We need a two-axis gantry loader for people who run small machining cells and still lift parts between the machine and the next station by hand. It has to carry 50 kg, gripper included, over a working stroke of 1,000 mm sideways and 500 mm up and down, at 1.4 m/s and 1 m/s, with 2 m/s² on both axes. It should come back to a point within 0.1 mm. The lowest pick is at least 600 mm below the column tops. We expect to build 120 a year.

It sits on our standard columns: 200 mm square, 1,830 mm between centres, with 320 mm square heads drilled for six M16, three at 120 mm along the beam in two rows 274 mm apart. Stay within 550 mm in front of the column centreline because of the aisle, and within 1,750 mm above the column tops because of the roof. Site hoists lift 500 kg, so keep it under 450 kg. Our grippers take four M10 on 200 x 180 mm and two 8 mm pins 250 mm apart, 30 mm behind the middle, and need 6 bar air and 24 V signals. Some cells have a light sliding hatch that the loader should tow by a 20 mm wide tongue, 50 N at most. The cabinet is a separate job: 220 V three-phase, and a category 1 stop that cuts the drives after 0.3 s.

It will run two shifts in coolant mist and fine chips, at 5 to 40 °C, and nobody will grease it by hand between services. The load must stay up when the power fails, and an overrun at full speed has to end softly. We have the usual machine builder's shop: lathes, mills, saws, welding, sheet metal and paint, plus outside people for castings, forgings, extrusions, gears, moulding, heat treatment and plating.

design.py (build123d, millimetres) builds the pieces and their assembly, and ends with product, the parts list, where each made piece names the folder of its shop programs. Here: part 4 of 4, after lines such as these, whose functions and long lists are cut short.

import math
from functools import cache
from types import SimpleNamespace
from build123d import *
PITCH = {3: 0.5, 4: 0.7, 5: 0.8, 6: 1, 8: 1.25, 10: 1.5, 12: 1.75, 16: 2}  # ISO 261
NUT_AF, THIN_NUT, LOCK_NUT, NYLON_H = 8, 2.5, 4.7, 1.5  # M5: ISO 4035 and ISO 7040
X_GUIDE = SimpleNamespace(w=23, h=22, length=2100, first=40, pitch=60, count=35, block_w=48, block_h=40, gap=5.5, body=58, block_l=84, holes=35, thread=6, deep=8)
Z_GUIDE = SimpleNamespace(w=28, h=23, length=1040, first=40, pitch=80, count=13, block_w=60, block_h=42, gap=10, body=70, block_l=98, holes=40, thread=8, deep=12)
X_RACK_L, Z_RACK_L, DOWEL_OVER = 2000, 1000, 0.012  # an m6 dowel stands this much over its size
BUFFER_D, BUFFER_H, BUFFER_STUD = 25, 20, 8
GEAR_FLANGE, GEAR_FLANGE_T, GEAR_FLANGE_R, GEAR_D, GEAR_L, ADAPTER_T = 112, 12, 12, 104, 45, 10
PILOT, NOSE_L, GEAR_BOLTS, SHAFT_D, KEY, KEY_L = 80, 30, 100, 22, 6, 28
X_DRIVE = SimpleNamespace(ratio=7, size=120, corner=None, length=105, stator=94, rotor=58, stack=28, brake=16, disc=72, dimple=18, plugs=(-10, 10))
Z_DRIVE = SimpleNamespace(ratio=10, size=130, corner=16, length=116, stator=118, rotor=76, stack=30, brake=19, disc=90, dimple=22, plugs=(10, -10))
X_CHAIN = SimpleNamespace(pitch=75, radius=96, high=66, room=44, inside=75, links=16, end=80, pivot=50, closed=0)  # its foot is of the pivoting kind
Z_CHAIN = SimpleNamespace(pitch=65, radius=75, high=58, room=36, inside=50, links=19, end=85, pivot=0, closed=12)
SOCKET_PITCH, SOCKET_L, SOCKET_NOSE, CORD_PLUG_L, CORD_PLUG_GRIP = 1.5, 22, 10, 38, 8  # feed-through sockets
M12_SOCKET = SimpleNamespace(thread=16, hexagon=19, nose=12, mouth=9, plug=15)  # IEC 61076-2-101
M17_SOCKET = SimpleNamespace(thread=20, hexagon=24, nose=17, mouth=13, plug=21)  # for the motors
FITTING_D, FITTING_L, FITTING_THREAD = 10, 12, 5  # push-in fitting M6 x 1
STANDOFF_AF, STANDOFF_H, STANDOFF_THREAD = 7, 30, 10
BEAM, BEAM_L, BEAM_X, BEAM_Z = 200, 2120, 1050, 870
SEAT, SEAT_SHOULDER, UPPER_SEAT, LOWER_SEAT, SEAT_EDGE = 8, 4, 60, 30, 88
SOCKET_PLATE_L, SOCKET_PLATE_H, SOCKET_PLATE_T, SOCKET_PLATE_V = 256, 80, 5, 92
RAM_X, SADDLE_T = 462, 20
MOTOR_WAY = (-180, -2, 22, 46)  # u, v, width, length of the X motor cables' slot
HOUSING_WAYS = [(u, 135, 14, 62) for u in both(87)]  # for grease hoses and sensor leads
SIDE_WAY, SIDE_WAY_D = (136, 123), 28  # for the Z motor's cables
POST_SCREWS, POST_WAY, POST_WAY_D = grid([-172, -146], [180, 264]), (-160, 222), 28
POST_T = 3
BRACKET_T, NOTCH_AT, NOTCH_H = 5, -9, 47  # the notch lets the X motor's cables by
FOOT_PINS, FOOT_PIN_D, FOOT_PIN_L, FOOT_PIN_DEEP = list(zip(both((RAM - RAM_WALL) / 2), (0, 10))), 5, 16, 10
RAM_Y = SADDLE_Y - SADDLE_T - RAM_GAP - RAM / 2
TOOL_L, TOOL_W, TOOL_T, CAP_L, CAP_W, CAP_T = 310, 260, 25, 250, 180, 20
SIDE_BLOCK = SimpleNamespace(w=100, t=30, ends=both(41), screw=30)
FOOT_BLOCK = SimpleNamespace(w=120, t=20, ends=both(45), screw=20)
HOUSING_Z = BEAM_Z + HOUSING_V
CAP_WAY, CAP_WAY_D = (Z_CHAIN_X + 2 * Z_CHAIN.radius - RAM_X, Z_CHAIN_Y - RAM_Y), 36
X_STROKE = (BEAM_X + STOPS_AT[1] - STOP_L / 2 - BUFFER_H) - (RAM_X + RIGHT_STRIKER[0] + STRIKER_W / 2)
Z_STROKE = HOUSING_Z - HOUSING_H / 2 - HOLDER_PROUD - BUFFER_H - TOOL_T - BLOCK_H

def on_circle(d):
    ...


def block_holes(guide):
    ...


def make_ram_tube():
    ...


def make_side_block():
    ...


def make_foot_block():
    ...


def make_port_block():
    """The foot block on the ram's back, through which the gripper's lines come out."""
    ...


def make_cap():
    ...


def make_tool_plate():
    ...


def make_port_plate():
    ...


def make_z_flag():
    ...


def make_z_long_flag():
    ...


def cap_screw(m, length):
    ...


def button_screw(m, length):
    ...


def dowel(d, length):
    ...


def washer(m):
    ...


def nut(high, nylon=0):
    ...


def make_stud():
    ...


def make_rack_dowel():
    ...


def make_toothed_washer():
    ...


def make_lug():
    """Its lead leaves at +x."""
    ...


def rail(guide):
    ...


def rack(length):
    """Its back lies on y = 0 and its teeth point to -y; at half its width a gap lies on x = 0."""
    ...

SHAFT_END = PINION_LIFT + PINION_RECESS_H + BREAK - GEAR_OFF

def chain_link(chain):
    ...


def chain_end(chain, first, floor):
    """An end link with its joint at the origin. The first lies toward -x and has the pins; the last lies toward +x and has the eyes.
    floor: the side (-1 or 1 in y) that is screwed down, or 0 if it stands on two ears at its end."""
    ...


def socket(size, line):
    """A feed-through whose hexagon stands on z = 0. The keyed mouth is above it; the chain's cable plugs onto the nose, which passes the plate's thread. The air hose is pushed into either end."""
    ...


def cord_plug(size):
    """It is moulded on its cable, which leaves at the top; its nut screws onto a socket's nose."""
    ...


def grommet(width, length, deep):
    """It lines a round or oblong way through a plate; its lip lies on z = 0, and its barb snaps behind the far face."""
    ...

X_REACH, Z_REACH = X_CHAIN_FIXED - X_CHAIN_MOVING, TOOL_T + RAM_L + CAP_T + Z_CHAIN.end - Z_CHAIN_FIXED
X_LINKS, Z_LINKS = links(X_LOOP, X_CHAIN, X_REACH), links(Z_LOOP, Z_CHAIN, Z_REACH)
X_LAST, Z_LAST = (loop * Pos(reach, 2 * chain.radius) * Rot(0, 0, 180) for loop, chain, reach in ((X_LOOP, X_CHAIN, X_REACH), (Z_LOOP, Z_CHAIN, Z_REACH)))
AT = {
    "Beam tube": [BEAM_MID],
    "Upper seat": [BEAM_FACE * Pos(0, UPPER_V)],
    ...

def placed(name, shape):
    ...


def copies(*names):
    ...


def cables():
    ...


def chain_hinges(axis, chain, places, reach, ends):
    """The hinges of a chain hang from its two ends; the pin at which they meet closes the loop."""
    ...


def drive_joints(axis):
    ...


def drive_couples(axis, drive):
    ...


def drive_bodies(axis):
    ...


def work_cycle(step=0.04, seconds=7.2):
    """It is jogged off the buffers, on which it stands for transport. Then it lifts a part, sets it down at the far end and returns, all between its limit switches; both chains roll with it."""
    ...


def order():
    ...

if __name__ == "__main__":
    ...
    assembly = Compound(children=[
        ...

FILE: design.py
        *placed("Saddle earth screw", button_screw(6, 10)),  # Saddle earth screw
        *placed("Motor grommet", grommet(*MOTOR_WAY[2:], SADDLE_T)),  # Motor grommet
        *placed("Long grommet", grommet(*HOUSING_WAYS[1][2:], SADDLE_T)),  # Long grommet
        *placed("Post grommet", grommet(POST_WAY_D, POST_WAY_D, BRACKET_T + SADDLE_T + POST_T)),  # Post grommet
        *placed("Side grommet", grommet(SIDE_WAY_D, SIDE_WAY_D, SADDLE_T)),  # Side grommet
        *placed("Z chain foot", chain_end(Z_CHAIN, True, -1)),  # Z chain foot
        *placed("Post stud", make_stud()),  # Post stud
        *placed("Stud washer", washer(5)),  # Stud washer
        *placed("Stud nut", nut(LOCK_NUT, NYLON_H)),  # Stud nut
        *placed("Z chain link", chain_link(Z_CHAIN)),  # Z chain link
        *placed("Z chain head", chain_end(Z_CHAIN, False, 0)),  # Z chain head
        *placed("Z chain head screw", button_screw(5, 12)),  # Z chain head screw
        *placed("Ram tube", make_ram_tube()),  # Ram tube
        *placed("Z rail", rail(Z_GUIDE)),  # Z rail
        *placed("Z rail screw", cap_screw(6, 25)),  # Z rail screw
        *placed("Z rack", rack(Z_RACK_L)),  # Z rack
        *placed("Z rack screw", cap_screw(6, 25)),  # Z rack screw
        *placed("Z rack dowel", make_rack_dowel()),  # Z rack dowel
        *placed("Z flag", make_z_flag()),  # Z flag
        *placed("Z long flag", make_z_long_flag()),  # Z long flag
        *placed("Z flag screw", cap_screw(4, 25)),  # Z flag screw
        *placed("Side block", make_side_block()),  # Side block
        *placed("Side block screw", cap_screw(8, SIDE_BLOCK.screw)),  # Side block screw
        *placed("Foot block", make_foot_block()),  # Foot block
        *placed("Port block", make_port_block()),  # Port block
        *placed("Foot block screw", cap_screw(8, FOOT_BLOCK.screw)),  # Foot block screw
        *placed("Cap", make_cap()),  # Cap
        *placed("Cap grommet", grommet(CAP_WAY_D, CAP_WAY_D, CAP_T)),  # Cap grommet
        *placed("Cap screw", cap_screw(8, 25)),  # Cap screw
        *placed("Ram earth washer", make_toothed_washer()),  # Ram earth washer
        *placed("Ram earth lug", make_lug()),  # Ram earth lug
        *placed("Ram earth screw", button_screw(6, 10)),  # Ram earth screw
        *placed("Tool plate", make_tool_plate()),  # Tool plate
        *placed("Foot pin", dowel(FOOT_PIN_D, FOOT_PIN_L)),  # Foot pin
        *placed("Tool plate screw", cap_screw(8, 30)),  # Tool plate screw
        *placed("Port plate", make_port_plate()),  # Port plate
        *placed("Port plate screw", cap_screw(5, 12)),  # Port plate screw
        *placed("Air outlet", socket(M12_SOCKET, "air")),  # Air outlet
        *placed("Tool socket", socket(M12_SOCKET, "tool")),  # Tool socket
        *placed("Tool plug", cord_plug(M12_SOCKET)),  # Tool plug
    ])

    RED, GREY, BLACK = "#dc2a2c paint", "light grey paint", "black plastic"
    STEEL, LIGHT, SHEET = "mild steel S235", "aluminium 6061-T6", "steel DC01"

    def made(material, finish, *names):
        return {name: {"folder": name.lower().replace(" ", "_"), "material": material, "finish": finish} for name in names}

    def standard(size, *names, finish="blackened steel"):
        return {name: {"bought": size, "finish": finish} for name in names}

    def bought(what, finish, material, grams, *threads):
        return {"bought": what, "finish": finish, "material": material, "grams": grams, **({"threads": list(threads)} if threads else {})}

    def thread(male, d, spot, start, end, pitch=None):
        return {"male": male, "d": d, "pitch": pitch or PITCH[d], "from": [*spot, start], "to": [*spot, end]}

    def guide_pieces(axis, guide, what, rail_grams, block_grams):
        taps = [thread(False, guide.thread, spot, guide.block_h, guide.block_h - guide.deep) for spot in block_holes(guide)]
        return {f"{axis} rail": bought(what, "steel", "bearing steel 100Cr6", rail_grams), f"{axis} block": bought(what, "steel", "bearing steel 100Cr6", block_grams, *taps)}

    def drive_pieces(axis, drive, motor, grams):
        unit = f"servo gear motor with planetary gearbox {drive.ratio}:1, pilot 80, shaft 22, 220 V {motor}, thermal protector and 23-bit absolute encoder"
        taps = {"gearbox": [thread(False, 6, spot, 0, GEAR_FLANGE_T + 1) for spot in on_circle(GEAR_BOLTS)], "output shaft": [thread(False, 6, (0, 0), SHAFT_END, SHAFT_END + 18)]}
        grams = {"ring gear": 130, "needle bearing": 6, "output bearing": 60, "bearing cone": 110, "bearing nut": 35, "lip seal": 10, "motor bearing": 18, "encoder": 25, "motor plug": 20, **grams}
        kinds = (("black paint", "steel C45", "gearbox"), ("steel", "alloy steel 42CrMo4", "ring gear", "output shaft", "bearing nut"), ("black rubber", "rubber NBR", "lip seal"),
                 ("steel", "bearing steel 100Cr6", "needle bearing", "output bearing", "bearing cone", "motor bearing"), ("steel", "case-hardening steel 16MnCr5", "planet", "sun gear"),
                 ("black paint", LIGHT, "motor"), ("copper", "electrical steel M270-35A", "stator"), ("steel", "steel C45", "rotor"), ("blackened steel", "steel C45", "brake"),
                 ("green plastic", "PBT-GF30", "encoder"), (BLACK, "PA6-GF30", "motor plug"))
        return {f"{axis} {part}": bought(unit, finish, material, grams[part], *taps.get(part, ())) for finish, material, *parts in kinds for part in parts}

    def socket_piece(what, size, grams):
        nose = thread(True, size.nose, (0, 0), -SOCKET_PLATE_T, -SOCKET_PLATE_T - SOCKET_NOSE, 1)
        return bought(f"{what}, M{size.thread} x {SOCKET_PITCH}", "nickel", "brass C360", grams, thread(True, size.thread, (0, 0), 0, -SOCKET_PLATE_T, SOCKET_PITCH), *[nose] * ("air" not in what))

    def plug_piece(size, grams):
        return bought(f"M{size.nose} plug, moulded on its cable and keyed as its socket", BLACK, "PA6-GF30", grams, thread(False, size.nose, (0, 0), 0, CORD_PLUG_GRIP, 1))

    def chain_pieces(axis, chain, grams):
        what = f"drag chain {chain.room} x {chain.inside}, pitch {chain.pitch}, radius {chain.radius}"
        return {f"{axis} chain {part}": bought(what, BLACK, "PA6-GF30", grams) for part in ("foot", "link", "head")}

    X_MOTOR, Z_MOTOR = "1 kW, 3.2 N m, 3000 rpm, with 24 V 8 N m brake", "1.8 kW, 6 N m, 3000 rpm, with 24 V 12 N m brake"
    X_GRAMS = {"gearbox": 2800, "output shaft": 630, "planet": 90, "sun gear": 45, "motor": 750, "stator": 1000, "rotor": 500, "brake": 650}
    Z_GRAMS = {"gearbox": 3300, "output shaft": 630, "planet": 110, "sun gear": 35, "motor": 1300, "stator": 1700, "rotor": 750, "brake": 1200}
    STUD = thread(True, 6, (0, 0), 0, -BUFFER_STUD)
    MOVING = {**drive_bodies("x"), **drive_bodies("z")}
    X_PINS, X_CLOSED = chain_hinges("x", X_CHAIN, [*X_LINKS, X_LAST], X_REACH, ("beam", "saddle"))
    Z_PINS, Z_CLOSED = chain_hinges("z", Z_CHAIN, [*Z_LINKS, Z_LAST], Z_REACH, ("saddle", "ram"))
    NAMES = list(AT)
    RAM_COPIES = copies(*NAMES[NAMES.index("Z chain head"):])
    SADDLE_COPIES = [c for c in copies(*NAMES[NAMES.index("X chain head"):NAMES.index("Z chain head")]) if not any(c in body for body in MOVING.values())]

    product = {
        "name": "Two-axis XZ gantry loader",
        "yearly": 120,
        "pieces": {
            # The beam is stress relieved between welding and milling; its ribs, shut in the tube, get none of its paint
            **made(STEEL, RED, "Beam tube", "Upper seat", "Lower seat", "Rib", "End plate", "Riser", "Pad", "Saddle plate", "Left side", "Right side", "Front plate", "Ledge", "Fork", "Ram tube", "Cap", "Tool plate"),
            **made(STEEL, "zinc steel", "Stop block", "Striker", "Buffer plate", "Sensor bar", "Z flag", "Z long flag", "Socket plate", "Port plate"),
            **made(STEEL, "blackened steel", "X flag", "Oiler arm"),
            **made(SHEET, GREY, "Tray", "Chain post"),
            **made(STEEL, GREY, "Chain bracket", "Sensor bracket"),
            **made(LIGHT, "aluminium", "X drive plate", "Z drive plate", "X jack bar", "Z jack bar", "Guard", "Duct", "Side block", "Foot block", "Port block"),
            **made("free-cutting steel 11SMnPb30", "blackened steel", "End washer", "Oiler axle"),
            **guide_pieces("X", X_GUIDE, "linear guide, size 25 rail 2100 with ball blocks HGH25CA", 6740, 510),
            **guide_pieces("Z", Z_GUIDE, "linear guide, size 30 rail 1040 with ball blocks EGH30CA", 4520, 760),
            **drive_pieces("X", X_DRIVE, X_MOTOR, X_GRAMS),
            **drive_pieces("Z", Z_DRIVE, Z_MOTOR, Z_GRAMS),
            **chain_pieces("X", X_CHAIN, 105),
            **chain_pieces("Z", Z_CHAIN, 75),
            "X rack": bought("helical rack, module 2, 24 x 24 x 2000, hardened and ground", "blackened steel", "steel C45", 8200),
            "Z rack": bought("helical rack, module 2, 24 x 24 x 1000, hardened and ground", "blackened steel", "steel C45", 4100),
            "Pinion": bought("helical pinion, module 2, 30 teeth, bore 22, hardened and ground", "steel", "case-hardening steel 16MnCr5", 570),
            "Foam pinion": bought("lubricating pinion, module 2, 18 teeth, polyurethane foam on a sleeve, fed through its axle", "yellow plastic", "foam", 12),
            "Key": bought("parallel key DIN 6885 A 6 x 6 x 28", "steel", "steel C45", 7),
            **{name: bought("polyurethane buffer 25 x 20 with M6 stud", "#e6e05a plastic", "TPU", 16, STUD) for name in ("X buffer", "Z buffer")},
            **{name: bought("flat inductive sensor 24 V PNP, 5 mm", BLACK, "ABS", 30) for name in ("X sensor", "Z sensor")},
            "Sensor box": bought("sensor distribution box 24 V, seven M8 ports, with its plugs", BLACK, "PBT-GF30", 130),
            "Pump": bought("grease lubricator 24 V 5 W, 125 cm3", "dark grey plastic", "PA6-GF30", 650),
            "Distributor": bought("progressive grease distributor, 10 outlets, with push-in fittings", "steel", STEEL, 400),
            "Grease fitting": bought("push-in fitting for 4 mm grease hose, M6", "nickel", "brass C360", 7, thread(True, 6, (0, 0), 0, -FITTING_THREAD)),
            "Axle washer": bought("wide washer ISO 7093, M5", "zinc steel", SHEET, 1.4),
            **{f"{name} grommet": bought(f"rubber grommet {size}", "black rubber", "rubber NBR", 3)
               for name, size in (("Motor", "22 x 46"), ("Long", "14 x 62"), ("Post", "28, long"), ("Side", "28"), ("Cap", "36"))},
            "Cable clamp": bought("cable clamp for 9 and 6 mm cables", BLACK, "PA6", 4),
            "Lead clamp": bought("cable clamp for three 3.5 mm leads", BLACK, "PA6", 4),
            "Hose clamp": bought("clamp for four 4 mm hoses", BLACK, "PA6", 7),
            "Standoff": bought("hexagon standoff M4 x 30", "zinc steel", "free-cutting steel 11SMnPb30", 10,
                               thread(True, 4, (0, 0), 0, 2 - STANDOFF_THREAD), thread(False, 4, (0, 0), STANDOFF_H, STANDOFF_H - STANDOFF_THREAD)),
            **{f"{name} earth lug": bought("ring lug M6 for a 6 mm2 earth lead", "nickel", "copper", 3) for name in ("Beam", "Saddle", "Ram")},
            **{f"{name} earth washer": bought("toothed washer DIN 6798 A 6.4", "zinc steel", "spring steel", 0.35) for name in ("Beam", "Saddle", "Ram")},
            "Hose clip": bought("P-clip for 4 mm hose", "zinc steel", SHEET, 1),
            **{name: socket_piece(f"M17 motor feed-through, 7 poles, 630 V 20 A, keying {key}", M17_SOCKET, 60) for name, key in (("Power socket", 1), ("Z power socket", 2))},
            **{f"{axis} encoder socket": socket_piece(f"M12 feed-through, {code}-coded, 4 poles, 4 A", M12_SOCKET, 35) for axis, code in ("XB", "ZD")},
            "Signal socket": socket_piece("M12 feed-through, A-coded, 12 poles, 30 V 1.5 A", M12_SOCKET, 35),
            **{name: socket_piece("M12 feed-through, A-coded, 8 poles, 30 V 2 A", M12_SOCKET, 35) for name in ("Gripper socket", "Tool socket")},
            **{name: socket_piece("push-in bulkhead fitting for 8 mm air hose", M12_SOCKET, 35) for name in ("Air inlet", "Air outlet")},
            "Power plug": plug_piece(M17_SOCKET, 25),
            **{name: plug_piece(M12_SOCKET, 12) for name in ("Signal plug", "Tool plug")},
            # Socket head screws are of class 12.9
            **standard("ISO4762 M3x8", "Z sensor screw"),
            **standard("ISO4762 M3x10", "X sensor screw"),
            **standard("ISO4762 M4x20", "X flag screw", "Duct screw"),
            **standard("ISO4762 M4x25", "Z flag screw", "Distributor screw"),
            **standard("ISO4762 M4x30", "Sensor box screw"),
            **standard("ISO4762 M5x12", "Pump screw", "Port plate screw"),
            **standard("ISO4762 M5x16", "Jack bar screw", "Fork screw"),
            **standard("ISO4762 M5x20", "Sensor bar screw"),
            **standard("ISO4762 M5x25", "X jack screw"),
            **standard("ISO4762 M5x30", "Z jack screw"),
            **standard("ISO4762 M5x40", "Guard screw"),
            **standard("ISO4762 M6x16", "Gearbox screw"),
            **standard("ISO4762 M6x20", "X block screw", "Ledge screw"),
            **standard("ISO4762 M6x25", "X rail screw", "Z rail screw", "Z rack screw", "Slot screw", "Arm screw"),
            **standard("ISO4762 M6x30", "X rack screw"),
            **standard("ISO4762 M8x20", "Z block screw", "Foot block screw"),
            **standard("ISO4762 M8x25", "Cap screw"),
            **standard("ISO4762 M8x30", "Side block screw", "Tool plate screw", "Striker screw"),
            **standard("ISO4762 M8x35", "Stop screw"),
            **standard("ISO4762 M10x25", "Rear screw", "Front screw"),
            **standard("ISO7380 M4x12", "Lead clamp screw", finish="zinc steel"),
            **standard("ISO7380 M4x20", "Cable clamp screw", "Hose clamp screw", finish="zinc steel"),
            **standard("ISO7380 M5x8", "Axle screw", finish="zinc steel"),
            **standard("ISO7380 M5x10", "Tray screw", "X chain head screw", finish="zinc steel"),
            **standard("ISO7380 M5x12", "Socket plate screw", "Z chain head screw", finish="zinc steel"),
            **standard("ISO7380 M5x16", "X chain foot screw", "Sensor bracket screw", finish="zinc steel"),
            **standard("ISO7380 M5x35", "Post screw", finish="zinc steel"),
            **standard("ISO7380 M6x10", "Beam earth screw", "Saddle earth screw", "Ram earth screw", "Hose clip screw", finish="zinc steel"),
            **standard("ISO10642 M6x20", "End screw"),
            **standard("ISO10642 M6x25", "Buffer plate screw"),
            **standard("ISO4035 M5", "Jack nut"),
            **standard("ISO7040 M5", "Stud nut", finish="zinc steel"),
            **standard("ISO7089 M5", "Stud washer", "Sensor bracket washer", finish="zinc steel"),
            **standard("ISO7089 M6", "Slot washer", "Arm washer"),
            **{f"{axis} rack dowel": bought("pull dowel ISO 8735, 6 m6 x 30", "steel", "bearing steel 100Cr6", 6) for axis in "XZ"},
            **standard("ISO2338 5x16", "Foot pin", finish="steel"),
            **standard("ISO2338 8x20", "Stop dowel", finish="steel"),
            **standard("ISO2338 8x24", "Rear dowel", "Front dowel", finish="steel"),
            **standard("CLINCH M5", "Post nut", finish="zinc steel"),
            **standard("STUD M5x16", "Post stud", finish=GREY),
        },
        "bodies": {"beam": ["Beam tube-1"], "saddle": SADDLE_COPIES, "ram": RAM_COPIES, **MOVING},
        "joins": [
            *[[copy, "Beam tube-1", "weld"] for copy in copies("Upper seat", "Lower seat", "Rib", "End plate", "Riser")],  # MAG fillet welds
            *[[pad, riser, "weld"] for pad, riser in zip(copies("Pad"), copies("Riser"))],
            *[[pin, part, "press"] for pin in copies("X rack dowel") for part in ("Upper seat-1", "X rack-1")],
            *[[pin, part, "press"] for pin in copies("Z rack dowel") for part in ("Ram tube-1", "Z rack-1")],
            # The other dowels are m6 in H7 too, and are drawn at the nominal size
            *[[pin, part, "press"] for name, part in (("Rear dowel", "Left side-1"), ("Front dowel", "Left side-1"), ("Stop dowel", "Beam tube-1"), ("Foot pin", "Ram tube-1")) for pin in copies(name)],
            *[[axle, arm, "press"] for axle, arm in zip(copies("Oiler axle"), copies("Oiler arm"))],
            *[[copy, "Chain post-1", "press"] for copy in copies("Post nut", "Post stud")],
            *[[copy, "Saddle plate-1", "snap"] for copy in copies("Motor grommet", "Long grommet", "Side grommet")],
            ["Post grommet-1", "Chain bracket-1", "snap"], ["Cap grommet-1", "Cap-1", "snap"],
        ],
        # Both ranges run from buffer to buffer. The controller works 1000 by 500 of them; the limit switches trip 160 before the buffers on X, and on Z 70 going down and 34 going up, which leaves room to brake
        "joints": [
            {"name": "x", "type": "slide", "on": "beam", "moves": "saddle", "at": [RAM_X, -SEAT - X_GUIDE.h, BEAM_Z], "axis": [1, 0, 0], "range": [0, X_STROKE]},
            {"name": "z", "type": "slide", "on": "saddle", "moves": "ram", "at": [RAM_X, RAM_Y, HOUSING_Z], "axis": [0, 0, 1], "range": [0, Z_STROKE]},
            *drive_joints("x"), *drive_joints("z"),
            *X_PINS, *Z_PINS,
        ],
        "stops": [
            {"joint": "x", "at": 0, "between": ["Striker-1", "X buffer-1"]}, {"joint": "x", "at": X_STROKE, "between": ["Striker-2", "X buffer-2"]},
            {"joint": "z", "at": 0, "between": ["Side block-4", "Z buffer-2"]}, {"joint": "z", "at": Z_STROKE, "between": ["Side block-2", "Z buffer-4"]},
        ],
        "loops": [X_CLOSED, Z_CLOSED],
        "couples": drive_couples("x", X_DRIVE) + drive_couples("z", Z_DRIVE),
        # Thrust: the motor's torque, times the ratio, times 0.94, over the pinion's radius. With the payload at 2 m/s2, X takes 2.7 of its 3.2 N m.
        # Z holds with 4.1 of its 6 N m, and takes 5.8 of its peak of 12 while it speeds up; its brake holds three times the load.
        "drives": [
            {"joint": "x", "by": ["X stator-1", "X rotor-1"], "rated": 660, "peak": 1980, "speed": 1430, "brake": True},
            {"joint": "z", "by": ["Z stator-1", "Z rotor-1"], "rated": 1770, "peak": 3500, "speed": 1000, "brake": True},
        ],
        "tools": [{"on": "Tool plate-1", "at": [RAM_X, RAM_Y, 0], "payload_kg": 50}],
        # Supplies, all from the cabinet, which stands apart: 220 V three-phase from two servo drives, each with a braking resistor and behind a 16 A breaker; 24 V 5 A with a fuse for each branch; air at 6 bar.
        # X motor: X drive, 6 A rated and 18 A peak, 4 x 1 mm2 shielded, power socket. Its encoder: 5 V 0.2 A from that drive, X encoder socket.
        # Z motor: Z drive, 9 A rated and 18 A peak, 4 x 1 mm2 shielded, Z power socket. Its encoder: 5 V 0.2 A from that drive, Z encoder socket.
        # Brakes: 24 V, 0.7 A on X and 0.9 A on Z, each from its drive's brake relay and a 2 A fuse, on a shielded pair in its motor's cable. Each motor's thermal protector reports through its encoder.
        # Six sensors (24 V, 15 mA each) to the controller's inputs, and the lubricator (24 V 0.2 A) to an output, behind a 1 A fuse: sensor box, 12 x 0.14 mm2, signal socket (1.5 A).
        # Gripper, with its own valves: 24 V 1.5 A behind a 2 A fuse, and its signals, 8 x 0.25 mm2 from the gripper socket to the tool socket (2 A); air from the inlet to the outlet in an 8 mm hose.
        # Earth: each motor by its cable's fourth core; the beam by the lug on its back; saddle and ram by 6 mm2 leads through the two chains.
        # The stop buttons and the cell's gate open a safety relay in the cabinet (stop category 1): both drives make a quick stop at peak current, the X brake falls in at once and the Z brake when the ram stands, and after 0.3 s the relay cuts the drives.
        # A limit switch makes the same stop. If the Z drive fails, its brake falls in at once. Both brakes are spring-applied, so they also stop the axes when the power fails.
        "cables": cables(),
        "order": order(),
        "show": work_cycle(),
        "stands": False,
        "mounted": copies("Pad"),
        "spec": {"grams": 380000,
                 "volts": 220, "watts": 2800,
                 "loads": [{"on": "Tool plate-1", "newtons": 600, "way": [0, 0, -1]}],  # the payload, rising at 2 m/s2
                 "flows": [{"of": "air", "bar": 6, "bore": 5, "in": list((AT["Air inlet"][0] * Pos(0, 0, SOCKET_L - 2)).position), "out": list((AT["Air outlet"][0] * Pos(0, 0, SOCKET_L - 2)).position)}]},
    }
